Small food and packaging plants still stack cartons by hand at the end of the line, at up to 15 kg a lift. They need a mobile palletizing cell: a collaborative robot arm on a wheeled base that fills one pallet while a truck changes the other. It follows the work from line to line, so it must run from an ordinary socket and work beside people without a fence. We will build and repair the arm ourselves. No cable may hang where cartons can catch it, and a power cut must not drop a carton or the arm.

| Need | Target or limit |
|---|---|
| Cartons | up to 15 kg, 180 to 370 mm across the gripped sides |
| Pace | 6 cartons a minute |
| Pallets | two, EN 13698-1, 1,200 x 800 x 144 mm, free to a pallet truck |
| Load height | 1.8 m with the pallet |
| Pick-up point | 0.3 m before the cell, carton's underside 600 to 900 mm up |
| Slip sheets | 1,200 x 800 mm, 0.5 kg, between layers |
| Base without pallets | within 2.1 x 1.6 m |
| Mass without pallets | at most 350 kg, rolled by two people on a smooth floor |
| Stability | stands loaded at full stretch in any direction; floor anchors allowed |
| Supply | 230 V, 16 A; 750 W mean over a cycle |
| Other tools | must fit ISO 9409-1-80-6-M8 |
| Safety | ISO 10218-2, ISO/TS 15066 |
| Surroundings | indoors, 5 to 40 °C, cardboard dust |
| Volume | 60 cells a year |
| Cost aim | €35,000 to build; €30,000 for all tooling |

---

**How far, and from what height**

The farthest carton settles the arm. With a pallet on each side of a narrow cabinet, the centre of a 400 x 300 carton in an outer corner lies about 1,120 mm from the arm's vertical axis. In the top layer the underside of a 200 mm high carton is at 1,600 mm, and the wrist stands 474 mm above the fingertips. With the shoulder 1,169 mm above the floor, the wrist is then about 1,330 mm from it.

A 1.3 m arm, with links of about 1,170 mm together, can't get there without a lifting column. That would be a seventh axis to buy and another place to trap someone. I choose links of 900 and 772 mm, 1,672 together, on a fixed pedestal. With the forward wrist offset of 128 mm the reach is 1,800 mm.

**Two pallets and a truck**

A frame round the pallets would block the truck, so the base is a T: a 180 x 90 mm slotted crossbeam in front and two rails running back, 740 mm over both. The bays are open to the rear. Stops 24 mm long hold each pallet off the frame, so a finger fits beside the lowest cartons.

The crossbeam also keeps the cell upright. The shoulder moment is 676 Nm (below), and arm, clamp and carton weigh about 755 N. With all feet at ±325 mm, the moment over the side is 676 - 755 x 0.325 = 431 Nm, against 208 kg x 9.81 x 0.325 = 663 Nm from the rest: a factor of only 1.5. Front feet at ±898 mm raise it to about 3. To the rear it is about 2. A fall to the rear would turn about the rear feet, so anchors there would hold nothing: the lugs for M12 anchors are on the two outer front feet and point forward, clear of the pallets.

The arm stands on four 50 mm posts, 230 mm apart across the cell, closed to a box by sheet webs. With the shoulder's peak of 840 Nm acting across the cell, each post sees 840 / 0.23 / 2 = 1.8 kN; on the diagonal one post sees up to 2.4 kN. Steel floor and load plates join the posts, and the floor plate keeps weight low. Deck, panels and door are laser-cut 5052 sheet.

**Holding 15 kg at 1.8 m**

Clamp and carton weigh 22 kg: 22 x 9.81 x 1.8 = 388 Nm. The arm's own links bring the shoulder to an estimated 676 Nm. The elbow carries 22 x 9.81 x 0.9 = 194 Nm, and about 287 with its links. At the wrist, with the clamp up to 10° off plumb and a narrow carton off centre, I reckon about 55 Nm.

| Joint | Needs | Rated / peak | Motor, gear |
|---|---|---|---|
| Shoulder; same joint in the base | 676 Nm | 586 / 840 | 5.5 Nm, 160:1 |
| Elbow | 287 Nm | 280 / 455 | 3.2 Nm, 120:1 |
| Three wrists | 55 Nm | 64 / 105 | 0.8 Nm, 100:1 |

Shoulder and elbow exceed their rated torque at full stretch. The gears bear that only if their mean torque stays below it. As the arm returns empty, the cubic mean over a cycle is an estimated 570 and 240 Nm, still to be tested. The shoulder's is within 3% of its limit, so it has to be worked out again with the weighed arm; if it comes out too high, the joint needs a larger gear. The base's output bearing takes the 676 Nm as tilt and is rated for 849.

One joint size throughout would be simpler to stock. But a single wrist joint 10 kg heavier adds 10 x 9.81 x 1.67 = 164 Nm, and the shoulder is at its peak. So there are three sizes.

Each joint is a cartridge built on the bench: bought strain-wave gear, frameless motor, brake, two absolute encoders and a drive board, round a hollow output tube. Power and bus run through bores of 25, 20 and 13 mm, so no cable shows on the arm. The last wrist turns with every carton and gets a slip ring.

The links are drawn 6061 tubes, 140 and 90 mm across with 4 mm walls. At peak torque the larger sees 840,000 / 56,500 = 15 MPa, so strength doesn't set its size. Modules join by a spigot in a collar. Radial screws hold it and square keys take the torque: 840 Nm on six keys at 82.6 mm radius is 1.7 kN each, or 33 MPa on 5.2 x 10 mm of cast slot.

**What 60 cells a year allow**

The tooling limit decides the housings. A die for the large housing alone could use up most of the €30,000, for 120 castings a year. Sand patterns are cheap, so housings, foot and forearm elbow are A356 sand castings, milled only at their ends and seats. Sand asks for rounded cores and walls that aren't too thin: they have 4 mm in the wrists and up to 8 mm in the large housings. Caps, clamp covers and louvre are printed in PA12 without tools. Shafts, flanges and rings are turned; frame members are sawn from stock profile.

**Gripping a carton that may not fall**

A vacuum head grips from above and needs no room beside the carton, but it holds only while its pump runs. I use a clamp: one fixed finger, and one moving 260 mm on two ball guides. The pads open to 416 mm and close to 156. At 400 N and an assumed friction of 0.4 they hold 2 x 400 x 0.4 = 320 N against a weight of 147 N. Full grip at full speed would take 400 N x 0.18 m/s = 72 W at the nut of the 10 x 4 ball screw, about all that its 80 W motor gives after losses; but the full force is only needed at standstill. The motor's brake keeps the grip without power.

Four 42 mm suction cups at the clamp's end lift slip sheets with the clamp turned on its side. Their lips stand 16 mm beyond the fixed finger.

**Stopping, power and dust**

The controller draws 3.3 kW at most, 14.3 A, and the 24 V supply under 1 A more. A stop brakes the arm, then drops two contactors and the brakes' own rail, so every brake closes. The mean 750 W ends as heat; a filtered 120 mm fan serves the cabinet. Foam gaskets seal the joint caps.

**Building and mending it**

The frame comes first, with the cabinet's posts and end panels. Then the pedestal with its switchgear is lowered in, floor sheets are laid beside it, deck and side sheets close the cabinet, and the arm is built from the foot outward. Its lead plugs in through the doorway, and the door is hung after that. A joint is mended by taking off its cap, or the whole cartridge once its module is parted. The clamp comes off whole by six screws reached through its floor.

**Check against the brief**

- Cartons: sizes met, 156 to 416 mm; 15 kg is held within peak torques, with shoulder and elbow over rated at full stretch, so lasting service isn't shown yet.
- Pace: to be tested. A 90° swing takes 0.75 s at 120°/s, plus ramps.
- Pallets: met; the bays take 1,200 mm.
- Load height: met for reach at the far corner. Paths round near cartons are to be tested.
- Pick-up: met for reach; the wrist is about 1,000 mm from the shoulder.
- Slip sheets: to be tested. The cups span only 390 x 118 mm, so a large sheet will droop. A hose guard could leave their bellows little room to fold, so it must be in place for this test.
- Base: met, 1,860 x about 1,395 mm over anchor lugs and stop button.
- Mass: met by estimate, 270 to 310 kg. To be weighed.
- Rolling: to be tested. The castors clear the floor by 7 mm when the feet are down, and raising the feet fully leaves only about 11 mm under them.
- Stability: met at rest, factor about 2 to the rear; hard stops are to be tested, with anchors.
- Supply: 16 A met at 230 V, with 15.3 A; on mains 10% low it would be 17 A, so the controller's input current must be limited. 750 W to be tested.
- Tool flange: met, six M8 on an 80 mm circle.
- Power cut: the joints' brakes hold 6 x 160 = 960, 4 x 120 = 480 and 1 x 100 = 100 Nm against 676, 287 and 55. The grip asks 0.25 Nm of the clamp motor's brake, whose rating is still to be confirmed; both to be tested.
- Loose cables: missed at the clamp's end, where four short vacuum hoses lie open and cartons could catch them; there are none on the arm. A guard in front of the cup arms would leave the bellows little room to fold, and one 35 mm deep behind them would strike the forearm with the first wrist joint only 10° from the pose drawn. A flatter run for the hoses has to be worked out, with a cover set back behind the cups' lips. The model doesn't have it, and the cell can't be released without it.
- Safety: to be tested. The pads never come closer than 156 mm, but 400 N can still trap a hand against a carton. The clamp driver therefore closes with at most 140 N, the limit of ISO/TS 15066 for a hand, and goes to 400 N only when the motor's encoder shows the carton's own width; that may cost some pace. The area scanner has a socket and is fitted on site. At 120°/s and full stretch the clamp moves at 3.8 m/s, so the scanner's distances and the speeds allowed near people have to be worked out before release. The joints have no hard stops; the controller limits them.
- Dust and temperature: to be tested. A 90 mm strip under door and side cover and 48 mm gaps between floor plate and base rails would let dust past the filter and a hand in to the wiring, so six fixed sheets of galvanised steel close them; the cooling is to be tested with the sheets on. A 10 mm slit beside the door's hinges stays open, and the dust that it lets in belongs to the test.
- Volume: served by sand casting, printing and laser cutting.
- Cost: not costed; parts and tooling must be priced against €35,000 and €30,000. Sand castings, printed covers, stock profile and the absence of a column serve it.

One more point is open: finger, plate and pad are 16 mm thick together, so cartons can't be set quite tight on the gripped sides. Four of 300 mm then take 1,248 mm on a 1,200 mm pallet. The buyer has yet to say whether they may overhang; if not, each carton must be pushed up to its neighbour once the finger is out, which costs pace: four of 300 mm fill the pallet exactly, so even thinner fingers would leave an overhang.

design.py (build123d, millimetres) builds the pieces and their assembly, and ends with product, the parts list, where each made piece names the folder of its shop programs. Part 1 of 5:

FILE: design.py
"""Mobile palletizing cell: a six-axis collaborative arm with a clamp for 15 kg cartons, on a cabinet between two pallets."""

import functools
import math
from collections import defaultdict
from dataclasses import dataclass
from types import SimpleNamespace as Sizes

from build123d import *


# ---- Fasteners and fits
PITCH = {3: 0.5, 4: 0.7, 5: 0.8, 6: 1.0, 8: 1.25, 10: 1.5, 12: 1.75, 16: 2.0}
TAP_DRILL = {3: 2.5, 4: 3.3, 5: 4.2, 6: 5.0, 8: 6.8, 10: 8.5, 12: 10.2, 16: 14.0}
CLEAR = {3: 3.4, 4: 4.5, 5: 5.5, 6: 6.6, 8: 9.0, 10: 11.0, 12: 13.5}
HEAD = {3: 5.5, 4: 7.0, 5: 8.5, 6: 10.0, 8: 13.0, 10: 16.0, 12: 18.0}  # ISO 4762
COUNTERBORE = {3: 6.5, 4: 8.0, 5: 10.0, 6: 11.0, 8: 14.5, 10: 18.0, 12: 20.0}
BUTTON_HEAD = {3: 5.7, 4: 7.6, 5: 9.5, 6: 10.5}  # ISO 7380
SUNK = 0.3  # a countersunk head lies so far under its face
PLAY, SPIGOT_PLAY = 0.04, 0.12  # pilots, and the spigots in their collars, on the diameter
PRESS, SEAT = 0.02, 0.015  # dowels and tubes, the outer rings of bearings
DOWEL_FLOAT = 1  # a dowel that only clocks a piece stands in a radial slot, which is so much longer than wide
FLAT = 0.5  # the depth of a flat that drives a bonded hub
GLUE_GAP, PASTE_GAP = 0.4, 0.2  # on the diameter: epoxy in a drawn tube, and the thermal compound round a motor's flanges
LEAD = 0.5  # lead-in chamfers
O_RING = Sizes(cord=1.5, width=2, depth=1.15)  # and its groove: squeezed by 23 %, filled to 77 %
THIN, PANEL, SHELL, DECK, FINGER, PLATE, FLOOR, LOAD = 1.52, 2.28, 3.42, 4.76, 6.35, 9.53, 12.7, 19.05  # stock sheet and plate

# ---- Slot profiles, 30 mm series with an 8 mm slot
GRID = 30
SLOT = [(4.1, 0), (4.1, 2.5), (8, 2.5), (8, 5), (4, 9)]  # half width, depth
NUT_FACE, NUT_BACK = 0.7, 8.3  # a slot nut, under the profile's face
CORE, SMALL_CORE = TAP_DRILL[8], TAP_DRILL[6]
BEAM_W, BEAM_H, BEAM_WALL, BEAM_WEB = 180, 90, 12, 6
POST, POST_CORNER, RAIL_H = 50, 12, 60
BAR = 30

# ---- Base frame
BEAM_L, END_CAP = 1852, 4
Z_UNDER = 115
Z_FRAME = Z_UNDER + BEAM_H
TIE_L, RAIL_L = 380, 1035
X_RAIL = TIE_L / 2 + BEAM_W / 2
Y_REAR = BEAM_W + RAIL_L
Y_TIES = (600, Y_REAR - 1.5 * BEAM_W, Y_REAR - BEAM_W / 2)  # the first two carry the arm's pedestal
FEET = [(898, 90, 180), (250, 45, 90), (325, Y_TIES[-1], 180)]  # x, y and heading of the right-hand castor plates
CASTOR_PLATE = Sizes(back=22, front=185, width=116, castor=102, screws=[(u, v) for u in (30, 170) for v in (-45, 45)])
TIE_PLATE = Sizes(length=130, width=116, screws=[(u, v) for u in (-45, 45) for v in (-45, 45)])
WHEEL, TRAIL, CASTOR_H = 75, 22, 95
LAMP_X, LAMP_Y = (535, -460), 105
LAMP_PLATE = Sizes(length=230, front=52, rear=178, height=9.5, screw_x=95, screw_y=135)
SENSOR_BRACKET = Sizes(length=205, front=20, rear=170, front_drop=36, rear_drop=70, screw_x=70, screw_y=75, sensor_drop=46,
                       eyes=(-80, 0))  # right and left bay: each sensor faces a pallet's block
LEAD_HOLE = 9
GUIDE = Sizes(y=864, width=24, height=88)
STOP = Sizes(d=25, length=24, seat=8, z=Z_UNDER + GRID / 2, along_rail=(280, 1100), along_beam=(470, 800))  # under the pallet's deck: they leave room for a finger beside the lowest cartons
ANCHOR = Sizes(reach=125, width=40, thick=6, hole=13)  # the lug of an outer front foot, for an M12 floor anchor; it points forward
PALLET = Sizes(x=X_RAIL + BEAM_W / 2 + STOP.length + 401, y=BEAM_W + STOP.length + 551, length=1100, width=800, board=22, block=78, nail=10)  # the bays are open at the rear, and take the 1200 of EN 13698-1 too

# ---- Cabinet
HALF_W, Y_FRONT, Y_BACK, Z_TOP = 195, 20, 1195, 880
X_POST, Y_POSTS, Y_MID = HALF_W - POST / 2, (Y_FRONT + POST / 2, Y_BACK - POST / 2), 570
INSIDE = 2 * (HALF_W - POST)
POST_L, SIDE_RAIL_L = Z_TOP - Z_FRAME, Y_BACK - Y_FRONT - 2 * POST
Y_CABINET, Z_RAIL = (Y_FRONT + Y_BACK) / 2, Z_TOP - RAIL_H / 2
Y_CROSS = (100, 330)
Y_ARM = 806
PEDESTAL = [(x, y) for x in (-115, 115) for y in (-140, 140)]  # about the arm's axis
PEDESTAL_WEB = Sizes(width=310, height=560, z=540, rows=range(-260, 261, 130))  # with the cross web and the switchboard, the two close the pedestal to a box
CROSS_WEB = Sizes(width=270, rows=(-260, -130, 130, 260), way=180, hole=60)  # way: from the middle up to the cables' hole
HAND_HOLE = Sizes(d=130, up=190)  # in the front web, behind the door: the arm's lead is drawn out through it
BASE_SOCKET = Sizes(x=55, up=80, hole=32, flange=52, screws=40, thread=40, nose=(4, 24), back=30, plug=80)  # on the front web, facing the door
PEDESTAL_L = Z_TOP - LOAD - Z_FRAME - FLOOR
FLOOR_Y, FLOOR_W, LOAD_L = (130, 990), 284, 340
FLOOR_SCREWS = [(side * x, y) for side in (-1, 1) for x, y in ((70, 165), (115, 615), (65, 675), (115, 900), (65, 930))]  # two beside each post of the pedestal
PILLARS, PILLAR_H = [(x, y) for x in (-130, 130) for y in (170, 440)], 80
DECK_SCREWS = [(x, y) for x in (-X_POST, X_POST) for y in (215, 680, 1090)]
CABLE_WAY = 60
FLOOR_SHEETS = Sizes(x=(FLOOR_W / 2 + HALF_W) / 2, width=HALF_W - FLOOR_W / 2 - 2, edge=12,
                     spans=((BEAM_W - GRID / 2, Y_TIES[0] - 75), (Y_TIES[0] + 75, Y_TIES[1] - 75)))  # beside the floor plate, from slot to slot
PANEL_Z, DOOR_Z = (Z_FRAME + 2, Z_TOP - RAIL_H - 2), 297
PANEL_Y, DOOR_Y, COVER_Y = (Y_MID + 1, 1184), (80, Y_MID - 2), 32
PANEL_ROWS, COVER_ROWS, END_ROWS = (230, 512, 795), (320, 795), (260, 640)
END_FLANGE, BEND_R = 38, 2.5
HINGE_Z, HINGE_Y, HINGE_H, HINGE_OUT = (417, 697), 76, 54, 9
LATCH = Sizes(y=464, z=560, width=84, height=130, screws=(60, 20), depth=31, throw=12, catch=4, ramp=(5.5, 6.5))
HANDLE = Sizes(z=733, span=110, reach=56, grip=16, lean=30, foot=20, seat=9)
VENT = Sizes(z=348, width=156, height=132, screw_x=86, screw_z=72, slats=9, depth=16)
FAN = Sizes(side=120, depth=25, holes=105)
REAR_FRAME = Sizes(x=122, stand_off=43, bottom=Z_TOP - RAIL_H, top=1120)
DIN_RAIL_L = 240
HATCH = Sizes(width=360, height=220, window=(236, 190), rows=(-80, 80))  # in the rear panel, before the switchgear
BUTTONS = {"Reset button": -90, "Release button": 90}  # beside the isolator
SOCKETS, SOCKET_Z = {"operator's stop": -15, "pendant": 25, "area scanner": 65, "line": 105}, 245  # in the rear panel
ISOLATOR_Z, GLAND_Z, EARTH = 700, 300, (-70, 75)
STUD = Sizes(d=6, length=15, lug=2)  # a clinch stud, flush outside, for each sheet's earth lead
STUDS = {"Front panel": (-120, 300), "Hatch": (-95, -20), "Side panel": (1080, 330), "Side cover": (115, 340), "Door": (115, 340), "Deck": (-130, 1080)}  # on each sheet as it is drawn
EARTH_BAR = Sizes(length=140, width=12, thick=10, down=170, screws=(-62, 62), pitch=11, ways=10)  # on the switchboard
CONTROLLER = Sizes(width=235, length=410, height=307, y=305, lug=3)

# ---- Arm: foot and links
BASE_RING_D, ADAPTER_D, ADAPTER_H = 300, 272, 30
FOOT = Sizes(d=250, flange=16, circle=210, ribs=6, rib_top=100, rib=13, wall=7, dowels=(15, 195))
FOOT_FLOOR = Sizes(d=194, circle=182, stud=(0, 50))  # sunk into the foot's underside, with the gland of the arm's lead
ARM_LEAD = Sizes(d=16, gland=25, thread=10, nut=5)  # power, earth and bus in one sheath, from the foot to the base plug
Z_MOUNT = Z_TOP + DECK + LOAD + ADAPTER_H
SHOULDER_H, UPPER_ARM, FOREARM, WRIST_OFFSET, WRIST_2, WRIST_3 = 235, 900, 772, 173, 128, 125
UPPER_LEAN, FOREARM_RISE = 25, 24
UPPER_TUBE, FOREARM_TUBE, TUBE_WALL, PLUG = 140, 90, 4, 40
KEY = Sizes(back=2, clear=0.5, corner=3.2, edge=0.4)  # back: from a spigot's free end to its keys; clear: under a key, in the collar's slot
GAP = 1  # between a housing and the collar that turns against it
SPIGOT_RELIEF = 0.3  # a spigot whose shoulder seats on a collar's mouth ends so far short of its floor
BAND, BAND_WALL, STRETCH = 3.5, 4.5, 0.02  # the step down to a band's land; a band is made 2 % under size


def collar(band, bore, depth, row, screw, length, count, key, keyed):
    """A coupling: a spigot in a collar, held by a ring of radial countersunk screws under a band, so far from the mouth.
    Square keys (side, length), driven into the spigot with retaining compound, bear with their flat sides in slots of the collar and take the torque; they stand unevenly, so that it fits one way only"""
    return Sizes(band=band, outside=band - 4, land=band - 2 * BAND, bore=bore, cored=bore - 8, depth=depth, row=row, screw=screw, length=length, count=count,
                 key=key, key_angles=[360 * k / count for k in keyed])


LARGE_COLLAR, ELBOW_COLLAR = collar(178, 160, 16, 9, 5, 14, 16, (10, 14), (0, 3, 5, 8, 11, 14)), collar(152, 134, 16, 9, 5, 14, 12, (10, 14), (0, 2, 5, 7, 9))
FOREARM_COLLAR, WRIST_COLLAR = collar(112, 96, 16, 9, 5, 14, 12, (8, 10), (0, 3, 6, 8)), collar(102, 86, 12, 6.2, 4, 10, 8, (8, 10), (0, 2, 4, 5))
TUBE_PINS = Sizes(d=6, length=10, count=6, bead=10)  # flush; pressed into a bead so thick in the plug, and potted in wider holes of the tube: they back up the bond
BEARINGS = {"698": (8, 19, 6), "6802": (15, 24, 5), "6804": (20, 32, 7), "6805": (25, 37, 7), "6806": (30, 42, 7),
            "6807": (35, 47, 7), "6808": (40, 52, 7), "6810": (50, 65, 7)}

# ---- Arm: the three joint sizes. Heights z_... count from the housing's output end
SLANT, CROWN, CAP_WALL = 0.35, 0.1, 3  # slopes of a cap's seam and top
GASKET, SEAM_GAP = 2, 1.4  # a cap's feet stop it when its foam gasket is squeezed by 30 %
# mated: the height of a plug in its socket; lead, core: the thickness of the motor's lead, and of one core of it;
# tie, tie_pitch, bus: the radius at which the harness tie holds the three leads that come in, their pitch in it, and the thickness of the bus lead
ROUND_BOARD = Sizes(name="Drive board", plate="Cable plate", d=110, hole=34, circle=76, hub=52, grommet=28, plug=46, fused_plug=48, poles=5.7, mated=23, core=2.3, lead=7, tie=63, tie_pitch=3, bus=3,
                    pegs={"power in": 10.87, "power out": 10.87, "motor": 10.87})  # to each side of a 5.7 mm pitch power socket
SMALL_BOARD = Sizes(name="Wrist board", plate="Wrist cable plate", d=72, hole=18, circle=44, hub=28, grommet=16, plug=30, fused_plug=30.5, poles=3, mated=17, core=1.4, lead=3.5, tie=41, tie_pitch=2.2, bus=2.5, pegs={})
PCB, SPACER, SIGNAL_PLUG_H, GROMMET_FLAT = 1.6, 10, 6, 1
SPACER_ANGLE, NOTCH_ANGLE, WINDOW_ANGLE = 60, 262, 270
TIE = Sizes(angle=-4, stem=4.8, barb=0.4, back=4, h=4, strap=1.2)  # a push-mount tie, its stem so far inside the board's rim, on the fourth arm of a cable plate
SLIP_RING = Sizes(d=12.4, length=24, above=5, rotor=5, stub=8)  # a capsule that hangs from the last cable plate into the output tube
PLUGS = {"power in": 20, "bus in": -18, "fused out": 66, "power out": 100, "bus out": 138, "motor": 240, "brake": 282, "motor encoder": 202, "joint encoder": 165}  # angles on a board
HEAT_BRIDGE = Sizes(inner=30, outer=41.5, half_angle=44, screw_r=36, screw_angle=36, pad=2.5)  # under the switches of a drive board
# rated: what motor (its torque x ratio x 0.8) and gear (its limit of mean torque: 586, 281 and 64 Nm) both bear for good; peak: the drive's limit, within the gear's
# repeated peak; tilt: the moment that the output bearing is rated for, Nm; z_ring: how far the housing's heavy ring reaches, which cools the two larger motors;
# pilot, o_ring: the diameters on which the adapter plate is centred and sealed; window: width, inner radius and corner of the way for the motor's lead and plug; pole: the thickness of a power lead
LARGE = Sizes(name="Large", collar=LARGE_COLLAR, d=178, wall=8, end=103, branch=123, top=104, seam=98, edge=13, blend=9, lug=(80, 9, 4, 16),
              gear=40, hat=True, ratio=160, seat=170, mount=(158, 6, 55, 12), throat=147, inner=135, cup=102, out=(120, 6, 40, 16), dish=132, web=6,
              tie=(136, 4, 12), spline=135, pilot=140, o_ring=143, window=(22, 38, 6.5), pole=2.8, stator=110, can=117, rotor=66, hub=60, rotor_seat=46, shaft_bore=32, tube=30, tube_wall=2.5,
              front="6810", rear="6808", steady="6806", seal=(72, 8), brake=90, encoder=56, board=ROUND_BOARD,
              z_flange=21, z_seat=60, z_ring=83, z_spline=60, plate=6, z_boss=74, z_stator=(78, 116), z_wall=(120, 130), brake_h=20, wave=14,
              rated=586, peak=840, tilt=849, motor="5.5 Nm 1.8 kW", holding=6)
ELBOW = Sizes(name="Elbow", collar=ELBOW_COLLAR, d=152, wall=5, end=84, branch=98, top=91, seam=82, edge=12, blend=6, lug=(67, 9, 4, 16),
              gear=32, hat=False, ratio=120, seat=138, mount=(127, 5, 25, 10), throat=117, inner=90, cup=82, out=(74, 6, 20, 12), dish=98, web=6,
              tie=(106.5, 4, 20), spline=115, pilot=92, o_ring=95, window=(22, 30, 6.5), pole=1.8, stator=90, can=98, rotor=54, hub=50, rotor_seat=38, shaft_bore=27, tube=25, tube_wall=2.5,
              front="6808", rear="6807", steady="6805", seal=(62, 7), brake=90, encoder=52, board=ROUND_BOARD,
              z_flange=9, z_seat=22, z_ring=56, z_spline=46, plate=5, z_boss=62, z_stator=(65, 97), z_wall=(100, 109), brake_h=14, wave=11,
              rated=280, peak=455, tilt=310, motor="3.2 Nm 800 W", holding=4)
WRIST = Sizes(name="Wrist", collar=WRIST_COLLAR, d=102, wall=4, end=57, branch=67, top=80, seam=62, edge=18, blend=4, lug=(44, 9, 3, 12),
              gear=20, hat=False, ratio=100, seat=93, mount=(85, 4, 16, 8), throat=77, inner=56, cup=51, out=(41, 4, 12, 10), dish=58, web=5,
              tie=(68.5, 3, 16), spline=75, pilot=56, o_ring=58, window=(13, 20, 4), pole=1.8, stator=57, can=62, rotor=33, hub=30, rotor_seat=23, shaft_bore=16, tube=15, tube_wall=1,
              front="6805", rear="6804", steady="6802", seal=(38, 4), brake=54, encoder=32, board=SMALL_BOARD,
              z_flange=7, z_seat=15, z_ring=24, z_spline=32, plate=4, z_boss=45, z_stator=(47, 70), z_wall=(72, 81), brake_h=12, wave=8,
              rated=64, peak=105, tilt=90, motor="0.8 Nm 280 W", holding=1)
# Elbow and wrists have cup-type gears: the circular spline stands still, and the flexspline turns the bearing's inner ring. Base and shoulder have the hat type, whose
# larger bearing lies round the flexspline: its rim stands still on the outer ring, and the circular spline turns the inner ring and a hub that closes the gear
HAT = Sizes(z_spline=(3, 20), z_rim=(50, 54), race=137, bore=108, pilot=105, o_ring=107, boss=39, z_boss=9, wave_seat=48, neck=52, recess=130, rim_play=0.4, press=0.06)  # press: on the tube, which the hub still grips when warm
PILOT, INNER_NOSE, ENCODER_H, WINDING = 2, 3, 4, 5
SEAL_RAMP = 20  # degrees, the lead-in for a shaft seal's lip
CLIP = Sizes(groove=1.1, depth=0.7, thick=1.05, play=0.2)  # the retaining ring behind a front bearing, which takes the wave generator's pull
TUBE_HEAD, TUBE_RELIEF = Sizes(step=3, length=10), 0.2  # an output tube is pressed in by its head only, and is thinner behind its bearing's seat
SET_RING = Sizes(h=6, angle=150, screw=5, dog=(2, 0.75))  # the joint encoder's ring comes off for the board; its screw's dog finds the same hole in the tube again
for J in (LARGE, ELBOW, WRIST):
    J.z_teeth = HAT.z_spline[1] if J.hat else J.z_spline - PILOT - 1
    J.z_wave = (J.z_teeth - J.wave, J.z_teeth)
    J.z_steady = (HAT.z_boss if J.hat else J.z_wave[0]) + 1
    J.z_gear = HAT.z_rim[1] if J.hat else J.z_spline
    J.z_seal = J.z_gear + 0.5 - (0 if J.hat else PILOT)
    J.z_neck = J.z_gear - PILOT if J.hat else J.z_teeth
    J.turns = J.ratio + 1 if J.hat else -J.ratio
    J.z_front = J.z_boss - BEARINGS[J.front][2]
    J.z_rear = J.z_wall[1] - 2 - BEARINGS[J.rear][2]
    J.z_brake = J.z_wall[1] + J.brake_h
    J.z_encoder = J.z_brake + PCB + 1
    J.z_board = J.z_brake + PCB + SPACER
    J.z_reader = J.z_board + PCB + SPACER
    J.z_plate = J.z_reader + PCB
    J.z_land = J.z_seal - 0.5 + J.seal[1]
    J.wave_seat = HAT.wave_seat if J.hat else J.hub - 2
    J.brake_seat = BEARINGS[J.rear][0] - 1
    J.encoder_seat = J.brake_seat - 1
    J.boss = BEARINGS[J.rear][1] + 6
    J.flange = J.throat - PASTE_GAP
    J.tube_l = J.z_reader - 1 + INNER_NOSE
    J.way = J.tube - 2 * J.tube_wall
    J.stem = J.tube - TUBE_RELIEF

# The third wrist joint stands in a bright sleeve under a barrel whose flat cap faces away from the second.
WRIST_3_HOUSING = Sizes(**{**vars(WRIST), "end": WRIST_2 - WRIST.end - GAP, "seam": 52, "top": 70, "edge": 13})
TOOL_FLANGE = Sizes(d=100, h=17, circle=80, screw=8, count=6, pilot=50, free=6, dowel=8)  # ISO 9409-1-80-6-M8; the recess is free to that depth
# The spring-contact connector in the middle of flange and coupling. A peg clocks each half to the tool dowel: peg is its diameter and length, pegs the radius on socket and plug
CONTACTS = Sizes(socket=24, plug=26, collar=38, seat=2, press=0.14, peg=(2, 3), peg_hole=2.1, pegs=(10, 16))
SLEEVE_L, SLEEVE_WALL = WRIST_3 - TOOL_FLANGE.h - GAP - WRIST.branch, (WRIST_COLLAR.bore - WRIST.throat) / 2
FOOT_H = SHOULDER_H - LARGE.end - GAP
X_UPPER = LARGE.branch + GAP + LARGE.end
X_FOREARM = WRIST_OFFSET - WRIST.branch - GAP - WRIST.end
BEND = Sizes(rise=X_UPPER - ELBOW.end - GAP - X_FOREARM, run=104, wall=5)  # the forearm's cast elbow, from its corner to each collar
SHOULDER_RING = Sizes(collar=LARGE_COLLAR, tube=UPPER_TUBE, land=18, flare=24)
ELBOW_RING = Sizes(collar=ELBOW_COLLAR, tube=UPPER_TUBE, land=14, flare=2)
FOREARM_RING = Sizes(collar=FOREARM_COLLAR, tube=FOREARM_TUBE, land=10, flare=22)
WRIST_RING = Sizes(collar=WRIST_COLLAR, tube=FOREARM_TUBE, land=10, flare=5)
UPPER_TUBE_L = UPPER_ARM - LARGE.branch - ELBOW.branch - sum(r.land + r.flare for r in (SHOULDER_RING, ELBOW_RING))
FOREARM_TUBE_L = FOREARM - BEND.run - WRIST.branch - sum(r.land + r.flare for r in (FOREARM_RING, WRIST_RING))

# ---- Clamp, about the centre of the tool flange's face
CLAMP = Sizes(left=-151, right=254, half=82, floor=-126, crest=-20, arch=680, skirt=26, cover=2.5, bend=4, wall_top=4.5, stroke=260, force=400)
COUPLING_H, COUPLING_NECK, COUPLING_RIM, BRIDGE_L, BRIDGE_BORE, COUPLING_BORE = 27, 94, 12, 104, 60, 54
Z_CLAMP_FLOOR = CLAMP.floor + SHELL
CLAMP_INSIDE = CLAMP.half - SHELL
Z_SCREW, X_BULKHEAD, X_NUT, NUT_L, NUT_D, LEAD_SCREW = -100, -63, 216, 20, 20, 4
FAR_BEARING = Sizes(press=0.005, slide=0.01, end_play=1)  # the ball screw's: tight on its journal (k5), and free to slide in its seat (H7)
# 15 mm miniature ball guides, two carriages to a rail and so far apart: the grip's moment, 90 Nm at most, puts 1.05 kN on each, a fifth of its static rating.
# Each rail lies in a milled seat, against its inner edge
GUIDE_RAIL = Sizes(start=-92, y=58, width=15, height=10, margin=12, pitch=40, holes=9, block=(42, 32, 16), screws=(20, 25), apart=43, seat=0.6)
JAW = Sizes(fixed=-171, open=277, width=180, drop=208, flange=102, fixed_flange=55, slot=74, arch=62, rows=[30 + 28 * k for k in range(7)], row_y=65, mount=44, bend=10)
JAW_BLOCK = Sizes(length=35, below=22, above=(-2.5, 11.5))  # over the fixed finger's flange; closed, flanges, blocks and carriages stay 25 apart (ISO 13854)
BULKHEAD = Sizes(inside=55, cheek=9, length=28, top=22, corner=6.5, screws=(5, -22), dowel=-8.5)  # a fork round the motor, whose long foot takes the screw's thrust
PAD = Sizes(height=48, rubber=5, rows=((1, 2), (5, 6)))
Z_GUIDES = CLAMP.floor + GUIDE_RAIL.seat
Z_JAW = Z_GUIDES - GUIDE_RAIL.block[2]
Z_GRIP = Z_JAW - sum(JAW.rows[k] for rows in PAD.rows for k in rows) / 4  # the middle of the pads
CUP_ARM = Sizes(root=(62, -99), tips=((195, 12), (195, -106)), width=18, eye=26, screws=((34, -99), (60, -99)))
COVER_SCREWS = (-125, -70, 75, 225)
BRIDGE_SCREWS = (-36, 0, 36)
CLAMP_MOTOR = Sizes(side=42, length=76, holes=31, pilot=22)  # NEMA 17
PUMP = Sizes(x=55, y=48, size=(70, 30, 42), lugs=44)
DRIVER = Sizes(x=55, y=-48, size=(70, 26, 34), lugs=44)

UP, DOWN = Vector(0, 0, 1), Vector(0, 0, -1)
BASE = (Align.CENTER, Align.CENTER, Align.MIN)


# ======================================================================== Holes and sketches
@dataclass
class Bore:
    """One hole: where it starts, its way in, the drill and its depth, and what follows the drill."""
    at: Vector
    along: Vector
    d: float
    depth: float
    through: bool = True
    tap: float = 0
    tap_depth: float = 0
    sink: float = 0
    counterbore: tuple = ()
    ream: bool = False
    point: float = 140


def plain(at, along, d, depth, through=True):
    return Bore(Vector(at), Vector(along), d, depth, through)


def clearance(at, along, size, depth, sunk=False, recess=0):
    """For a screw of that size, with a countersink or a counterbore so deep."""
    return Bore(Vector(at), Vector(along), CLEAR[size], depth, sink=2.24 * size + 2 * SUNK if sunk else 0, counterbore=(COUNTERBORE[size], recess) if recess else ())


def tapped(at, along, size, depth, through=False):
    return Bore(Vector(at), Vector(along), TAP_DRILL[size], depth if through else depth + 2 * PITCH[size], through, size, depth)


def reamed(at, along, d, depth, through=False, point=140):
    return Bore(Vector(at), Vector(along), d, depth, through, ream=True, point=point)


def pilot_drill(d):
    """The drill that goes before a reamer."""
    return round(d - 0.2, 1) if d < 13 else round(d) - 0.5


def polar(r, angle, z=0):
    return Vector(r * math.cos(math.radians(angle)), r * math.sin(math.radians(angle)), z)


def bolt_circle(d, count, z, start=0):
    return [polar(d / 2, start + 360 * k / count, z) for k in range(count)]


def outline(points, plane=Plane.XY):
    """A closed polygon as a face on that plane."""
    corners = [p for p, q in zip(points, [*points[1:], points[0]]) if math.dist(p, q) > 1e-9]
    twice_area = sum(p[0] * q[1] - q[0] * p[1] for p, q in zip(corners, [*corners[1:], corners[0]]))
    return plane * Face(Wire.make_polygon(corners if twice_area > 0 else corners[::-1]))


def half_section(profile):
    """(diameter, z) corners as the face that is revolved about Z."""
    return outline([(d / 2, z) for d, z in profile], Plane.XZ)


def core_section(profile, radius=2.5):
    """A sand core's half section, rounded at every corner between its two ends."""
    face = half_section(profile)
    return face.fillet_2d(radius, [v for v in face.vertices() if any(math.dist((2 * v.X, v.Z), corner) < 1e-6 for corner in profile[2:-2])])


def eased(profile, size=LEAD):
    """A turned profile with a chamfer at each corner that carries a third value."""
    out = []
    for before, corner, after in zip([profile[-1], *profile], profile, [*profile[1:], profile[0]]):
        if len(corner) == 2:
            out.append(corner)
            continue
        for other in (before, after):
            dr, dz = (other[0] - corner[0]) / 2, other[1] - corner[1]
            step = corner[2] / math.hypot(dr, dz)
            out.append((round(corner[0] + 2 * dr * step, 3), round(corner[1] + dz * step, 3)))
    return out


def ring(bore, outside, z0, z1):
    return [(bore, z0), (outside, z0), (outside, z1), (bore, z1)]


def drill(bores):
    """Cuts those holes in the part that is being built."""
    tools = []
    for b in bores:
        side = [(b.d, b.depth), (0, b.depth + (0 if b.through else b.d / 2 / math.tan(math.radians(b.point / 2))))]
        if b.tap:
            side = [(b.tap, 0), (b.tap, b.tap_depth), *([(0, b.depth)] if b.through else [(b.d, b.tap_depth), *side])]
        elif b.ream and not b.through:
            pilot = pilot_drill(b.d)
            side = [(b.d, 0), (b.d, b.depth), (pilot, b.depth), (pilot, b.depth + 0.5), (0, side[1][1] + 0.5)]
        elif b.sink:
            side = [(b.sink + 1.5, -2), (b.sink + 1.5, -0.75), (b.d, (b.sink - b.d) / 2), *side]
        elif b.counterbore:
            side = [(b.counterbore[0], 0), b.counterbore, (b.d, b.counterbore[1]), *side]
        else:
            side = [(b.d, 0), *side]
        tools.append(Plane(b.at, z_dir=b.along) * Solid.revolve(half_section([(0, side[0][1]), *side]), 360, Axis.Z))
    if tools:
        add(tools, mode=Mode.SUBTRACT)


def threads(bores):
    """The tapped ones among those holes, as a bought part lists them."""
    return [{"male": False, "d": b.tap, "pitch": PITCH[b.tap], "from": b.at, "to": b.at + b.along * b.tap_depth} for b in bores if b.tap]


def thread(male, d, start, end, pitch=None):
    return {"male": male, "d": d, "pitch": pitch or PITCH[d], "from": start, "to": end}


def turned(profile, bores=()):
    with BuildPart() as piece:
        revolve(half_section(eased(profile)), Axis.Z)
        drill(bores)
    return piece.part


def plate(face, thickness, bores=()):
    with BuildPart() as piece:
        extrude(face, thickness, dir=UP)
        drill(bores)
    return piece.part


def block(x, y, z, mode=Mode.ADD):
    """A box between those bounds, in the part that is being built."""
    with Locations((sum(x) / 2, sum(y) / 2, sum(z) / 2)):
        Box(abs(x[1] - x[0]), abs(y[1] - y[0]), abs(z[1] - z[0]), mode=mode)


def rod(at, along, d, length, mode=Mode.ADD):
    """A cylinder from that point, in the part that is being built."""
    with Locations(Plane(at, z_dir=along)):
        Cylinder(d / 2, length, align=BASE, mode=mode)


def both(size):
    return (-size / 2, size / 2)


def sheet_face(x, y, corner=3, holes=(), windows=()):
    """A rectangular blank between those bounds with round holes (x, y, d) and windows (x, y, width, height)."""
    with BuildSketch() as blank:
        with Locations((sum(x) / 2, sum(y) / 2)):
            RectangleRounded(x[1] - x[0], y[1] - y[0], corner)
        for u, v, d in holes:
            with Locations((u, v)):
                Circle(d / 2, mode=Mode.SUBTRACT)
        for u, v, width, height in windows:
            with Locations((u, v)):
                RectangleRounded(width, height, 3, mode=Mode.SUBTRACT)
    return blank.face()


def slot_cut(slot):
    """What a cutter takes away for a slot along X, so deep above z = 0: open at its outer end, with round corners at its inner one."""
    with BuildPart() as cut:
        with BuildSketch():
            with Locations((slot.inner, 0)):
                RectangleRounded(slot.outer + 2 * slot.corner - slot.inner, slot.width, slot.corner, align=(Align.MIN, Align.CENTER))
        extrude(amount=slot.depth)
    return cut.part


def dowel_slot(b):
    """What a cutter takes away to draw that hole out along its radius from Z."""
    with BuildPart() as cut:
        with BuildSketch(Plane(b.at, x_dir=(b.at.X, b.at.Y, 0), z_dir=b.along)):
            SlotCenterToCenter(DOWEL_FLOAT, b.d)
        extrude(amount=b.depth)
    return cut.part


def bent_section(path, thickness, radius):
    """The section of a sheet whose outer face follows that path of square bends to the left."""
    points = [Vector(p) for p in path]
    lefts = [UP.cross(b - a).normalized() * thickness for a, b in zip(points, points[1:])]
    inner = [points[0] + lefts[0], *(p + a + b for p, a, b in zip(points[1:], lefts, lefts[1:])), points[-1] + lefts[-1]]
    with BuildSketch() as section:
        add(outline([(p.X, p.Y) for p in points + inner[::-1]]))
        for corners, r in ((points[1:-1], radius + thickness), (inner[1:-1], radius)):
            fillet([v for v in section.vertices() if any((Vector(v) - c).length < 1e-6 for c in corners)], r)
    return section.face()


# ======================================================================== Standard parts
@functools.cache
def cap_screw(d, length):
    """ISO 4762"""
    with BuildPart() as screw:
        revolve(half_section(eased([(0, -length), (d, -length, min(0.12 * d, 0.6)), (d, 0), (HEAD[d], 0), (HEAD[d], d, 0.09 * d), (0, d)])), Axis.Z)
        extrude(hexagon({3: 2.5, 4: 3, 5: 4, 6: 5, 8: 6, 10: 8, 12: 10}[d], d), -0.55 * d, mode=Mode.SUBTRACT)
    return screw.part


@functools.cache
def countersunk_screw(d, length):
    """ISO 10642"""
    with BuildPart() as screw:
        revolve(half_section(eased([(0, -length), (d, -length, 0.1 * d), (d, -0.62 * d), (2.24 * d, 0), (0, 0)])), Axis.Z)
        extrude(hexagon({3: 2, 4: 2.5, 5: 3, 6: 4, 8: 5}[d], 0), -0.44 * d, mode=Mode.SUBTRACT)
    return screw.part


@functools.cache
def button_screw(d, length):
    """ISO 7380"""
    head, high = BUTTON_HEAD[d], 0.55 * d
    with BuildPart() as screw:
        revolve(half_section(eased([(0, -length), (d, -length, 0.1 * d), (d, 0), (head, 0), (head, 0.15 * high), (0.9 * head, 0.42 * high), (0.68 * head, 0.78 * high), (0.44 * head, high), (0, high)])), Axis.Z)
        extrude(hexagon({3: 2, 4: 2.5, 5: 3, 6: 4}[d], high), -0.6 * high, mode=Mode.SUBTRACT)
    return screw.part


def dog_screw(d, length):
    """ISO 4028"""
    dog, high = SET_RING.dog
    with BuildPart() as screw:
        add(turned([(0, -length), (dog, -length, 0.1), (dog, high - length), (d, high - length, d / 10), (d, 0, d / 10), (0, 0)]))
        extrude(hexagon(d / 2, 0), -0.4 * length, mode=Mode.SUBTRACT)
    return screw.part


@functools.cache
def tapping_screw(d, length):
    """Pan head, for plastics"""
    return turned([(0, -length), (0.2 * d, -length), (d, 0.8 * d - length), (d, 0), (1.9 * d, 0), (1.9 * d, 0.48 * d), (1.24 * d, 0.83 * d), (0, 0.83 * d)])


@functools.cache
def dowel(d, length):
    """ISO 2338"""
    return turned([(0, 0), (d, 0, d / 10), (d, length, d / 10), (0, length)])


def square_key(side, length):
    with BuildPart() as key:
        block((0, length), both(side), (0, side))
        chamfer(key.edges().filter_by(Axis.X), KEY.edge)
    return key.part


def o_ring(bore):
    with BuildPart() as seal:
        Torus((bore + O_RING.cord) / 2, O_RING.cord / 2)
    return seal.part


def o_ring_groove(bore, z, way):
    """The corners of a groove in the face at z, from the outside inward; way: 1 if it goes in upward, -1 if downward."""
    outside, floor = bore + 2 * O_RING.width, z + way * O_RING.depth
    return [(outside, z), (outside, floor), (bore, floor), (bore, z)]


def hexagon(flats, z):
    return outline([tuple(polar(flats / math.sqrt(3), 60 * k))[:2] for k in range(6)], Plane.XY.offset(z))


def nut(d, flats, height):
    with BuildPart() as piece:
        extrude(hexagon(flats, 0), height)
        Cylinder(d / 2, height, align=BASE, mode=Mode.SUBTRACT)
    return piece.part


def bearing_inner(name):
    bore, outside, width = BEARINGS[name]
    return turned(ring(bore, bore + 0.32 * (outside - bore), 0, width))


def bearing_outer(name):
    bore, outside, width = BEARINGS[name]
    return turned(ring(bore + 0.32 * (outside - bore) + 0.1, outside, 0, width))


# ======================================================================== Arm: couplings
def collar_screws(C, frame=Location()):
    """Where each radial screw of a collar meets the land, and its way in. The frame lies in the collar's mouth, z outward."""
    angles = [360 * (k + 0.5) / C.count for k in range(C.count)]
    return [((frame * Pos(polar(C.land / 2, a, -C.row))).position, turn(frame, -polar(1, a))) for a in angles]


def turn(frame, way):
    """That direction of a frame, seen from outside."""
    return (frame * Pos(Vector(way))).position - frame.position


def collar_holes(C, frame=Location()):
    return [clearance(at, way, C.screw, (C.land - C.bore) / 2 + 1, sunk=True) for at, way in collar_screws(C, frame)]


def key_start(C):
    """The radius of a key's inner end; its outer one lies just under the land."""
    return C.land / 2 - SUNK - C.key[1]


def key_seat(C, wall=0):
    """A slot in the spigot's free end: through a wall so thick, or just past the key."""
    inner = C.bore / 2 - wall - 1 if wall else key_start(C)
    return Sizes(width=C.key[0] - PRESS, inner=inner - KEY.corner, outer=C.bore / 2, depth=C.key[0] + KEY.back, corner=KEY.corner)


def with_key_seats(spigot, C, wall=0, frame=Location()):
    with BuildPart() as keyed:
        add(spigot)
        add([frame * Rot(Z=a) * Pos(0, 0, -C.depth) * slot_cut(key_seat(C, wall)) for a in C.key_angles], mode=Mode.SUBTRACT)
    return keyed.part


def key_slot(C):
    """Width and depth of the slots in a collar's mouth. They take the keys without play."""
    return C.key[0], C.depth - KEY.back + KEY.clear


def spigot_holes(C, wall=0, frame=Location()):
    """For the radial screws: through a wall so thick, or blind."""
    grip = (C.land - C.bore + SPIGOT_PLAY) / 2
    return [tapped(at + way * grip, way, C.screw, wall + 0.5 if wall else round(C.length + SUNK - grip + 1.6 * PITCH[C.screw], 1), bool(wall)) for at, way in collar_screws(C, frame)]


def machine_collar(C, frame):
    """Cuts a collar's bore, the land for its band, its key slots and its screw holes."""
    bore = [(0, -C.depth), (C.bore, -C.depth), (C.bore, -LEAD), (C.bore + 2 * LEAD, 0), (0, 0)]
    for profile in (bore, ring(C.land, C.band + 4, -C.depth, 0)):
        add(frame * Solid.revolve(half_section(profile), 360, Axis.Z), mode=Mode.SUBTRACT)
    width, depth = key_slot(C)
    add([frame * Rot(Z=a) * Pos(C.cored / 2, -width / 2, -depth) * Solid.make_box((C.band - C.cored) / 2, width, depth + 1) for a in C.key_angles], mode=Mode.SUBTRACT)
    drill(collar_holes(C, frame))


def mouth(at, way):
    """The frame of a collar at that point."""
    return Plane(at, x_dir=(0, 1, 0), z_dir=way).location


def branch_mouth(J):
    return mouth((J.branch, 0, 0), (1, 0, 0))


def band(C, beyond=0):
    """An elastic sleeve over a collar's screws, and so far beyond its mouth."""
    bore = round(C.land * (1 - STRETCH))
    return turned(ring(bore, bore + 2 * BAND_WALL, -C.depth, beyond))


# ======================================================================== Arm: housings and caps
def seam(J, slant=SLANT):
    """The plane on which a housing ends and its cap's gasket lies."""
    return Plane((0, 0, J.seam - slant * J.d / 2), x_dir=(1, 0, slant), z_dir=(-slant, 0, 1))


def lug_points(J, slant=SLANT):
    return [Vector(p.X, p.Y, seam(J, slant).origin.Z + slant * p.X) for p in bolt_circle(2 * J.lug[0], 4, 0, 45)]


def lug_holes(J, slant=SLANT):
    return [tapped(p, -seam(J, slant).z_dir, J.lug[2], J.lug[3] - 4) for p in lug_points(J, slant)]


def mount_holes(J, z):
    circle, size, length, count = J.mount
    depth = min(length - J.z_seat + J.z_flange + 2, J.z_ring - J.z_seat)
    return [tapped(p, UP, size, depth, through=depth == J.z_ring - J.z_seat) for p in bolt_circle(circle, count, z + J.z_seat, 180 / count)]


def tee(J, beyond=0):
    """The outside of a housing: barrel and branch with their blend, each end so much longer."""
    with BuildPart() as body:
        with Locations(Pos(0, 0, -J.end - beyond) * Rot(Z=180)):
            Cylinder(J.d / 2, J.end + J.top + 20 + 2 * beyond, align=BASE)
        with Locations(Plane((0, 0, 0), x_dir=(0, 0, -1), z_dir=(1, 0, 0))):
            Cylinder(J.collar.outside / 2, J.branch + beyond, align=BASE)
        fillet([e for e in body.edges() if e.geom_type not in (GeomType.LINE, GeomType.CIRCLE)], J.blend)
    return body.part


def housing_room(J, beyond=0):
    """The cored room of a joint housing. The barrel's wall runs on round the gear's seat; above it a window opens to the branch."""
    C, z, room = J.collar, -J.end, J.d - 2 * J.wall
    with BuildPart() as core:
        branch = [(0, 0), (C.outside - 2 * J.wall, 0), (C.outside - 2 * J.wall, J.branch - C.depth - 10), (C.cored, J.branch - C.depth - 4), (C.cored, J.branch + beyond), (0, J.branch + beyond)]
        add(Plane.YZ * Solid.revolve(core_section(branch), 360, Axis.Z))
        rod((0, 0, z), UP, J.d, J.z_ring + 8, Mode.SUBTRACT)
        barrel = [(0, z - beyond), (J.seat - 4, z - beyond), (J.seat - 4, z + J.z_seat - 2), (J.throat - 4, z + J.z_seat - 2), (J.throat - 4, z + J.z_ring),
                  (room, z + J.z_ring), (room, J.top + beyond), (0, J.top + beyond)]
        revolve(core_section(barrel), Axis.Z)
        add(lugs(J, SLANT, beyond), mode=Mode.SUBTRACT)
    return core.part


def lugs(J, slant, beyond=0):
    """The four bosses for a cap's screws, each with a web to the wall. They keep out of the cartridge's way."""
    out, normal = [], seam(J, slant).z_dir
    for p in lug_points(J, slant):
        radial = Vector(p.X, p.Y, slant * p.X).normalized()
        with BuildPart() as lug:
            with BuildSketch(Plane(p + normal * min(beyond, 2), x_dir=radial, z_dir=normal)):
                with Locations((7, 0)):
                    SlotCenterToCenter(14, J.lug[1])
            extrude(amount=-J.lug[3] - 3 - min(beyond, 2))
            rod((0, 0, 0), UP, J.board.d + 6, J.top, Mode.SUBTRACT)
        out.append(lug.part)
    return out


def joint_housing(J):
    z = -J.end
    with BuildPart() as housing:
        add(tee(J))
        split(bisect_by=seam(J), keep=Keep.BOTTOM)
        add(housing_room(J, 1), mode=Mode.SUBTRACT)
        seat = [(0, z), (J.seat + 2 * LEAD, z), (J.seat, z + LEAD), (J.seat, z + J.z_seat), (J.throat + 2 * LEAD, z + J.z_seat), (J.throat, z + J.z_seat + LEAD),
                (J.throat, z + J.z_ring + 1), (0, z + J.z_ring + 1)]
        revolve(half_section(seat), Axis.Z, mode=Mode.SUBTRACT)
        machine_collar(J.collar, branch_mouth(J))
        drill(mount_holes(J, z) + lug_holes(J))
    return housing.part


def wrist_3_mouth():
    return mouth((0, 0, -WRIST_3_HOUSING.end), DOWN)


def wrist_3_room(beyond=0):
    J, C = WRIST_3_HOUSING, WRIST_COLLAR
    with BuildPart() as core:
        neck = -J.end + C.depth + 4
        revolve(core_section([(0, -J.end - beyond), (C.cored, -J.end - beyond), (C.cored, neck), (J.d - 2 * J.wall, neck + 6), (J.d - 2 * J.wall, J.top + beyond), (0, J.top + beyond)]), Axis.Z)
        branch = [(0, 0), (C.outside - 2 * J.wall, 0), (C.outside - 2 * J.wall, J.branch - C.depth - 8), (C.cored, J.branch - C.depth - 4), (C.cored, J.branch + beyond), (0, J.branch + beyond)]
        add(Plane.YZ * Solid.revolve(core_section(branch), 360, Axis.Z))
        add(lugs(J, 0, beyond), mode=Mode.SUBTRACT)
    return core.part


def make_third_wrist_housing():
    J = WRIST_3_HOUSING
    with BuildPart() as housing:
        add(tee(J))
        split(bisect_by=seam(J, 0), keep=Keep.BOTTOM)
        add(wrist_3_room(1), mode=Mode.SUBTRACT)
        for frame in (branch_mouth(J), wrist_3_mouth()):
            machine_collar(J.collar, frame)
        drill(lug_holes(J, 0))
    return housing.part


CAP_SEAT, CAP_FOOT = 4, 3.2  # under the head of a cap's screw; a foot is so much wider than its screw
CAP_LIP = 1.6  # a screw's well that leans toward the cap's side opens into it where the wall between them has become so thin


def cap_dome(J, inset, crown):
    with BuildPart() as dome:
        Cylinder(J.d / 2 - inset, J.top + 20, align=BASE)
        split(bisect_by=Plane((0, 0, J.top - inset), z_dir=(-crown, 0, 1)), keep=Keep.BOTTOM)
        fillet(dome.faces().sort_by(Axis.Z)[-1].edges(), J.edge - inset)
    return dome.part


def well_mouth(J, foot, lean):
    """The notch that opens a leaning well to the side, from its lip upward."""
    width = COUNTERBORE[J.lug[2]]
    reach = J.d / 2 - CAP_LIP - width / 2
    lip = foot + lean * (math.sqrt(reach ** 2 - foot.Y ** 2) - abs(foot.X)) / abs(lean.X)
    outward = Vector(lip.X, lip.Y)
    with BuildPart() as notch:
        with BuildSketch(Plane(lip, x_dir=outward - lean * outward.dot(lean), z_dir=lean)):
            Rectangle(2 * width, width, align=(Align.MIN, Align.CENTER))
        extrude(amount=J.top)
    return notch.part


def joint_cap(J, slant=SLANT, crown=CROWN):
    """A rounded hood on the slanted seam, with four screw wells on feet and a shallow disc in its top."""
    base, size = seam(J, slant).offset(SEAM_GAP), J.lug[2]
    feet = [p + base.z_dir * SEAM_GAP for p in lug_points(J, slant)]
    with BuildPart() as hollow:
        add(cap_dome(J, CAP_WALL, crown))
        for p in feet:
            rod(p - base.z_dir * 5, base.z_dir, COUNTERBORE[size] + 7, J.top, Mode.SUBTRACT)
    with BuildPart() as cap:
        add(cap_dome(J, 0, crown))
        add(hollow.part, mode=Mode.SUBTRACT)
        split(bisect_by=base, keep=Keep.TOP)
        for p in feet:
            rod(p, -base.z_dir, size + CAP_FOOT, SEAM_GAP)
        top = Plane((0, 0, J.top), z_dir=(-crown, 0, 1))
        rod(top.origin - top.z_dir * 0.6, top.z_dir, 0.45 * J.d, 2, Mode.SUBTRACT)
        drill([clearance(p + base.z_dir * J.top, -base.z_dir, size, J.top + SEAM_GAP + 1, recess=J.top - CAP_SEAT) for p in feet])
        for p in feet:
            if slant and p.X < 0:
                add(well_mouth(J, p, base.z_dir), mode=Mode.SUBTRACT)
    return cap.part


def gasket_face(J, slant=SLANT):
    stretch, base = math.hypot(1, slant), seam(J, slant)
    eyes = [base.to_local_coords(p) for p in lug_points(J, slant)]
    with BuildSketch() as gasket:
        Ellipse((J.d / 2 - 0.3) * stretch, J.d / 2 - 0.3)
        Ellipse((J.d / 2 - J.wall - 0.5) * stretch, J.d / 2 - J.wall - 0.5, mode=Mode.SUBTRACT)
        with Locations(*eyes):
            Circle(J.lug[1] / 2 + 1.5)
            Circle((J.lug[2] + CAP_FOOT + 0.4) / 2, mode=Mode.SUBTRACT)
    return gasket.face()


def cap_gasket(J, slant=SLANT):
    return plate(gasket_face(J, slant), GASKET)


# ======================================================================== Arm: foot, elbow and tubes
def foot_body(beyond=0):
    """The foot as cast: a flange, a flared barrel and six ribs, each end so much longer."""
    C, F = LARGE_COLLAR, FOOT
    with BuildPart() as body:
        with BuildSketch(Plane.XZ):
            with BuildLine():
                Polyline((C.outside / 2 + 8, F.flange), (F.d / 2 - 2.4, F.flange), (F.d / 2 - 0.4, F.flange - 2), (F.d / 2, -beyond), (0, -beyond), (0, FOOT_H + beyond),
                         (C.outside / 2, FOOT_H + beyond), (C.outside / 2 + 2.4, F.flange + 6))
                RadiusArc((C.outside / 2 + 2.4, F.flange + 6), (C.outside / 2 + 8, F.flange), -6.1)
            make_face()
        revolve(axis=Axis.Z)
        for k in range(F.ribs):
            root = outline([(70, -F.rib), (F.d / 2 - 4, -F.rib / 2), (F.d / 2 - 4, F.rib / 2), (70, F.rib)], Plane.XY.offset(F.flange - 1))
            tip = outline([(70, -F.rib / 2), (C.outside / 2 - 2, -F.rib / 5), (C.outside / 2 - 2, F.rib / 5), (70, F.rib / 2)], Plane.XY.offset(F.rib_top + 12))
            loft([Rot(Z=360 * k / F.ribs) * face for face in (root, tip)], ruled=True)
    return body.part


def foot_room(beyond=0):
    C = LARGE_COLLAR
    room = C.outside - 2 * FOOT.wall + 2
    with BuildPart() as core:
        revolve(core_section([(0, -beyond), (room + 4, -beyond), (room, FOOT_H - C.depth - 10), (C.cored, FOOT_H - C.depth - 4), (C.cored, FOOT_H + beyond), (0, FOOT_H + beyond)]), Axis.Z)
    return core.part


def foot_holes():
    return [clearance(p, DOWN, 10, FOOT.flange, recess=1.5) for p in bolt_circle(FOOT.circle, 6, FOOT.flange, 30)]


def foot_dowels(z, way, d=8 + PRESS):
    return [reamed(polar(FOOT.circle / 2, a, z), way, d, 11) for a in FOOT.dowels]


FLOOR_SEAT = SHELL + SUNK


def foot_floor_holes(z=SUNK):
    return [clearance(p, UP, 4, SHELL, sunk=True) for p in bolt_circle(FOOT_FLOOR.circle, 3, z)]


def foot_floor_threads():
    """Under every other rib."""
    return [tapped(b.at, UP, 4, 10) for b in foot_floor_holes(FLOOR_SEAT)]


def make_foot():
    """One dowel places it, and the other clocks it in a slot"""
    placing, clocking = foot_dowels(0, UP)
    with BuildPart() as foot:
        add(foot_body())
        add(foot_room(1), mode=Mode.SUBTRACT)
        rod((0, 0, 0), UP, FOOT_FLOOR.d, FLOOR_SEAT, Mode.SUBTRACT)
        machine_collar(LARGE_COLLAR, Pos(0, 0, FOOT_H))
        drill([*foot_holes(), placing, *foot_floor_threads()])
        add(dowel_slot(clocking), mode=Mode.SUBTRACT)
    return foot.part


def foot_floor_face():
    with BuildSketch() as face:
        Circle(FOOT_FLOOR.d / 2 - SUNK)
        Circle((ARM_LEAD.gland + 0.5) / 2, mode=Mode.SUBTRACT)
        with Locations(FOOT_FLOOR.stud):
            Circle(STUD.d / 2, mode=Mode.SUBTRACT)
    return face.face()


def make_foot_floor():
    return plate(foot_floor_face(), SHELL, foot_floor_holes(0))


def make_foot_gland():
    A = ARM_LEAD
    with BuildPart() as gland:
        revolve(half_section(eased([(0, -A.thread), (A.gland, -A.thread, 1), (A.gland, 0), (24, 4), (24, 7), (32, 7), (32, 24), (24, 30), (0, 30)])), Axis.Z)
        extrude(hexagon(30, 0), 4)
        rod((0, 0, -A.thread), UP, A.d, 50, Mode.SUBTRACT)
    return gland.part


def adapter_profile():
    return [(CABLE_WAY, 0, 2), (ADAPTER_D, 0, 2), (ADAPTER_D, ADAPTER_H, 3), (CABLE_WAY, ADAPTER_H, 2)]


def adapter_holes():
    return ([clearance(p, DOWN, 12, ADAPTER_H, recess=13) for p in bolt_circle(FOOT.circle, 6, ADAPTER_H)]
            + [tapped((b.at.X, b.at.Y, ADAPTER_H), DOWN, 10, 23) for b in foot_holes()]
            + foot_dowels(ADAPTER_H, DOWN, 8 - PRESS))


def make_adapter():
    return turned(adapter_profile(), adapter_holes())

def base_ring_face():
    with BuildSketch() as face:
        Circle(BASE_RING_D / 2)
        Circle(CABLE_WAY / 2, mode=Mode.SUBTRACT)
        with PolarLocations(FOOT.circle / 2, 6):
            Circle(7, mode=Mode.SUBTRACT)
    return face.face()


def make_base_ring():
    return plate(base_ring_face(), LOAD)


def elbow_mouths():
    return mouth((0, 0, BEND.rise), UP), mouth((BEND.run, 0, 0), (1, 0, 0))


def elbow_bend(wall):
    """The bend between the two collars, lofted through circles that fan out round the inner corner; with a wall, the room inside."""
    big, small = ELBOW_COLLAR.outside / 2, FOREARM_COLLAR.outside / 2
    top, end = BEND.rise - ELBOW_COLLAR.depth - 4, BEND.run - FOREARM_COLLAR.depth - 4
    circles = []
    for k in range(7):
        sin, cos = math.sin(math.pi * k / 12), math.cos(math.pi * k / 12)
        inner = Vector(end - (end - big) * cos, 0, top - (top - small) * sin)
        outer = Vector(end - (end + big) * cos, 0, top - (top + small) * sin)
        across = (inner - outer).normalized()
        circles.append(Wire.make_circle((inner - outer).length / 2 - wall, Plane((inner + outer) / 2, x_dir=across, z_dir=across.cross(Vector(0, -1, 0)))))
    return Solid.make_loft(circles)


def elbow_body(beyond=0):
    with BuildPart() as body:
        add(elbow_bend(0))
        for C, frame in zip((ELBOW_COLLAR, FOREARM_COLLAR), elbow_mouths()):
            add(frame * Pos(0, 0, -C.depth - 4) * Solid.make_cylinder(C.outside / 2, C.depth + 4 + beyond))
    return body.part


def elbow_room(beyond=0):
    with BuildPart() as core:
        add(elbow_bend(BEND.wall))
        for C, frame in zip((ELBOW_COLLAR, FOREARM_COLLAR), elbow_mouths()):
            add(frame * Pos(0, 0, -C.depth - 5) * Solid.make_cylinder(C.cored / 2, C.depth + 5 + beyond))
    return core.part


def make_forearm_elbow():
    with BuildPart() as elbow:
        add(elbow_body())
        add(elbow_room(1), mode=Mode.SUBTRACT)
        for C, frame in zip((ELBOW_COLLAR, FOREARM_COLLAR), elbow_mouths()):
            machine_collar(C, frame)
    return elbow.part


RING_WALL, PLUG_WALL = 9, 4  # of a tube ring's spigot and plug


def tube_ring_profile(R):
    """Spigot, land for the band, flare, and the plug that is bonded into the tube, with a bead inside for its pins."""
    C, plug, end, tip = R.collar, R.tube - 2 * TUBE_WALL - GLUE_GAP, R.land + R.flare, SPIGOT_RELIEF - R.collar.depth
    wide, narrow, row = C.bore - 2 * RING_WALL, R.tube - 2 * TUBE_WALL - 2 * PLUG_WALL, end + PLUG / 2
    bead = R.tube - 2 * TUBE_WALL - 2 * TUBE_PINS.bead
    taper = [(narrow, end - 3), (wide, max(end - 3 - (wide - narrow) / 2 * 1.6, 2))] if wide > narrow else []
    inside = [(narrow, end + PLUG, LEAD), (narrow, row + 9), (bead, row + 5), (bead, row - 5), (min(narrow, wide), row - 9), *taper, (wide, tip, LEAD)]
    return [(C.bore - SPIGOT_PLAY, tip, LEAD), (C.bore - SPIGOT_PLAY, 0), (C.land, 0), (C.land, R.land), (R.tube, end), (plug, end), (plug, end + PLUG, 1), *inside]


def pin_holes(d, z):
    """A ring of holes in a tube that is d across. They leave as much room round the pins as the plug has in the tube, so that the two need not be drilled together."""
    return [plain(p + UP * z, -p.normalized(), TUBE_PINS.d + GLUE_GAP, TUBE_WALL + 0.5) for p in bolt_circle(d, TUBE_PINS.count, 0)]


def tube_ring_holes(R):
    """The pins bottom in blind holes, flush with the tube."""
    outside = TUBE_WALL + GLUE_GAP / 2
    seats = [reamed(b.at + b.along * outside, b.along, TUBE_PINS.d - PRESS, TUBE_PINS.length + 0.1 - outside, point=118) for b in pin_holes(R.tube, R.land + R.flare + PLUG / 2)]
    return spigot_holes(R.collar, RING_WALL) + seats


def tube_ring(R):
    return with_key_seats(turned(tube_ring_profile(R), tube_ring_holes(R)), R.collar, RING_WALL)


def link_tube_holes(d, length):
    return pin_holes(d, PLUG / 2) + pin_holes(d, length - PLUG / 2)


def link_tube(d, length):
    return turned(ring(d - 2 * TUBE_WALL, d, 0, length), link_tube_holes(d, length))


def gear_sleeve_profile():
    """The third wrist joint's seat. It lies as its cartridge does; its spigot goes up into the housing's branch."""
    J, C, tip = WRIST, WRIST_COLLAR, SLEEVE_L + WRIST_COLLAR.depth - SPIGOT_RELIEF
    return [(TOOL_FLANGE.d, 0, LEAD), (TOOL_FLANGE.d, SLEEVE_L), (C.bore - SPIGOT_PLAY, SLEEVE_L), (C.bore - SPIGOT_PLAY, tip, LEAD),
            (J.throat, tip), (J.throat, J.z_seat, LEAD), (J.seat, J.z_seat), (J.seat, 0, LEAD)]


def sleeve_mouth():
    return Pos(0, 0, SLEEVE_L) * Rot(X=180)


def gear_sleeve_holes():
    circle, size, _, count = WRIST.mount
    return [tapped(p, UP, size, 10) for p in bolt_circle(circle, count, WRIST.z_seat, 180 / count)] + spigot_holes(WRIST_COLLAR, SLEEVE_WALL, sleeve_mouth())


def make_gear_sleeve():
    return with_key_seats(turned(gear_sleeve_profile(), gear_sleeve_holes()), WRIST_COLLAR, SLEEVE_WALL, sleeve_mouth())


# ======================================================================== Arm: the made parts of a cartridge
def output_dowel(J):
    return polar(J.out[0] / 2, 180 / J.out[3], -INNER_NOSE)


def output_holes(J):
    circle, size, _, count = J.out
    return [clearance(p, DOWN, size, J.web) for p in bolt_circle(circle, count, -INNER_NOSE)] + [reamed(output_dowel(J), DOWN, 4 + PRESS, J.web, through=True)]


def output_flange_profile(J):
    C, web = J.collar, -INNER_NOSE - J.web
    low = -GAP - C.depth
    return [(C.bore - SPIGOT_PLAY, low, LEAD), (C.bore - SPIGOT_PLAY, -GAP, LEAD), (J.inner + PLAY, -GAP, LEAD), (J.inner + PLAY, -INNER_NOSE),
            (J.way + 2, -INNER_NOSE), (J.way + 2, web, 1), (J.dish, web), (J.dish, low, LEAD)]


def output_flange_holes(J):
    return output_holes(J) + spigot_holes(J.collar, frame=Pos(0, 0, -GAP))


def output_flange(J):
    return with_key_seats(turned(output_flange_profile(J), output_flange_holes(J)), J.collar, frame=Pos(0, 0, -GAP))


def tool_flange_profile():
    J, T, web = WRIST, TOOL_FLANGE, -INNER_NOSE - WRIST.web
    return [(T.d, -GAP - T.h, LEAD), (T.d, -GAP, LEAD), (J.inner + PLAY, -GAP, LEAD), (J.inner + PLAY, -INNER_NOSE),
            (J.way + 2, -INNER_NOSE), (J.way + 2, web, 1), (T.pilot, web), (T.pilot, -GAP - T.h, LEAD)]


def tool_bolts(z):
    return bolt_circle(TOOL_FLANGE.circle, TOOL_FLANGE.count, z, 30)


def tool_dowel(z):
    return polar(TOOL_FLANGE.circle / 2, 180, z)


def peg_hole(radius, z, depth):
    """For the peg of one half of the tool connector, on the side of the tool dowel."""
    return plain(polar(radius, 180, z), DOWN, CONTACTS.peg_hole, depth)


def tool_flange_holes():
    T = TOOL_FLANGE
    return (output_holes(WRIST) + [tapped(p, DOWN, T.screw, T.h, through=True) for p in tool_bolts(-GAP)]
            + [reamed(tool_dowel(-GAP), DOWN, T.dowel + PRESS, T.h, through=True), peg_hole(CONTACTS.pegs[0], -INNER_NOSE, WRIST.web)])


def make_tool_flange():
    return turned(tool_flange_profile(), tool_flange_holes())


def ground_seats(J):
    """Diameter, from and to: the seal's land and the seats of front and rear bearing; and the seat inside, of the bearing on the output tube."""
    front, rear, steady = BEARINGS[J.front], BEARINGS[J.rear], BEARINGS[J.steady]
    return ([(J.hub, J.z_neck, J.z_land - J.seal[1] / 4), (front[0] + 0.01, J.z_front, J.z_stator[0] + WINDING), (rear[0] + 0.01, J.z_rear, J.z_wall[1] + PILOT)],
            (steady[1] - SEAT, J.z_wave[0], J.z_steady + steady[2]))


def hub_seats(J):
    """Diameter, from and to: where wave generator and brake hub sit, each on a flat."""
    return [(J.wave_seat, *J.z_wave), (J.brake_seat, J.z_wall[1] + PILOT, J.z_encoder)]


def rotor_shaft_profile(J, stock=0):
    """With so much stock on the diameters that are ground."""
    seats, (pocket, z_start, z_seat) = ground_seats(J)
    land, front, rear = ((d + stock, z0, z1) for d, z0, z1 in seats)
    wave, hub = ((d - PLAY, z0, z1) for d, z0, z1 in hub_seats(J))
    z_end, relief, shoulder = J.z_encoder + ENCODER_H, BEARINGS[J.steady][1] - 3, BEARINGS[J.front][0] + 3
    ramp = (round(land[0] - 2 * (J.z_land - land[2]) * math.tan(math.radians(SEAL_RAMP)), 2), J.z_land)
    neck = [(HAT.neck, wave[2], 0.3), (HAT.neck, land[1])] if J.hat else []
    fore = [(wave[0], wave[1], 0.3), (wave[0], wave[2]), *neck, (land[0], land[1], 0.3), (land[0], land[2]), ramp, (shoulder, J.z_land), (shoulder, front[1], 0.3)]
    steps = [front, (J.rotor_seat - PLAY, front[2], rear[1]), rear, hub, (J.encoder_seat - PLAY, J.z_encoder, z_end)]
    aft = [corner for d, z0, z1 in steps for corner in ((d, z0), (d, z1, 0.3))]
    return [*fore, *aft, (J.shaft_bore, z_end), (J.shaft_bore, z_seat + 1), (relief, z_seat + 1), (relief, z_seat), (pocket - stock, z_seat), (pocket - stock, z_start, 0.3)]


def clip_groove(J):
    """Diameter and start of the retaining ring's groove."""
    return BEARINGS[J.front][0] - 2 * CLIP.depth, J.z_boss


def rotor_shaft(J):
    root, z = clip_groove(J)
    with BuildPart() as shaft:
        add(turned(rotor_shaft_profile(J)))
        revolve(half_section(ring(root, J.hub, z, z + CLIP.groove)), Axis.Z, mode=Mode.SUBTRACT)
        for d, z0, z1 in hub_seats(J):
            block((d / 2 - FLAT, d), both(d), (z0, z1), Mode.SUBTRACT)
    return shaft.part


def with_flat(hub, seat):
    """A bought hub whose bore has the flat of that seat."""
    d, z0, z1 = seat
    with BuildPart() as keyed:
        add(hub)
        block((d / 2 - FLAT + PLAY / 2, d / 2 + 0.1), both(2 * math.sqrt(d * FLAT)), (z0, z1))
    return keyed.part


def tube_seats(J):
    """Diameter, from and to: an output tube's head, and the seat of its bearing."""
    return [(J.tube + TUBE_HEAD.step, 0, TUBE_HEAD.length), (J.tube, TUBE_HEAD.length, INNER_NOSE + J.z_steady + BEARINGS[J.steady][2] + 1)]


def output_tube_profile(J, stock=0):
    (head, _, z_head), (seat, _, z_seat) = tube_seats(J)
    return [(head + stock, 0), (head + stock, z_head, LEAD), (seat + stock, z_head), (seat + stock, z_seat), (J.stem, z_seat + 1), (J.stem, J.tube_l, 0.3), (J.way, J.tube_l), (J.way, 0)]
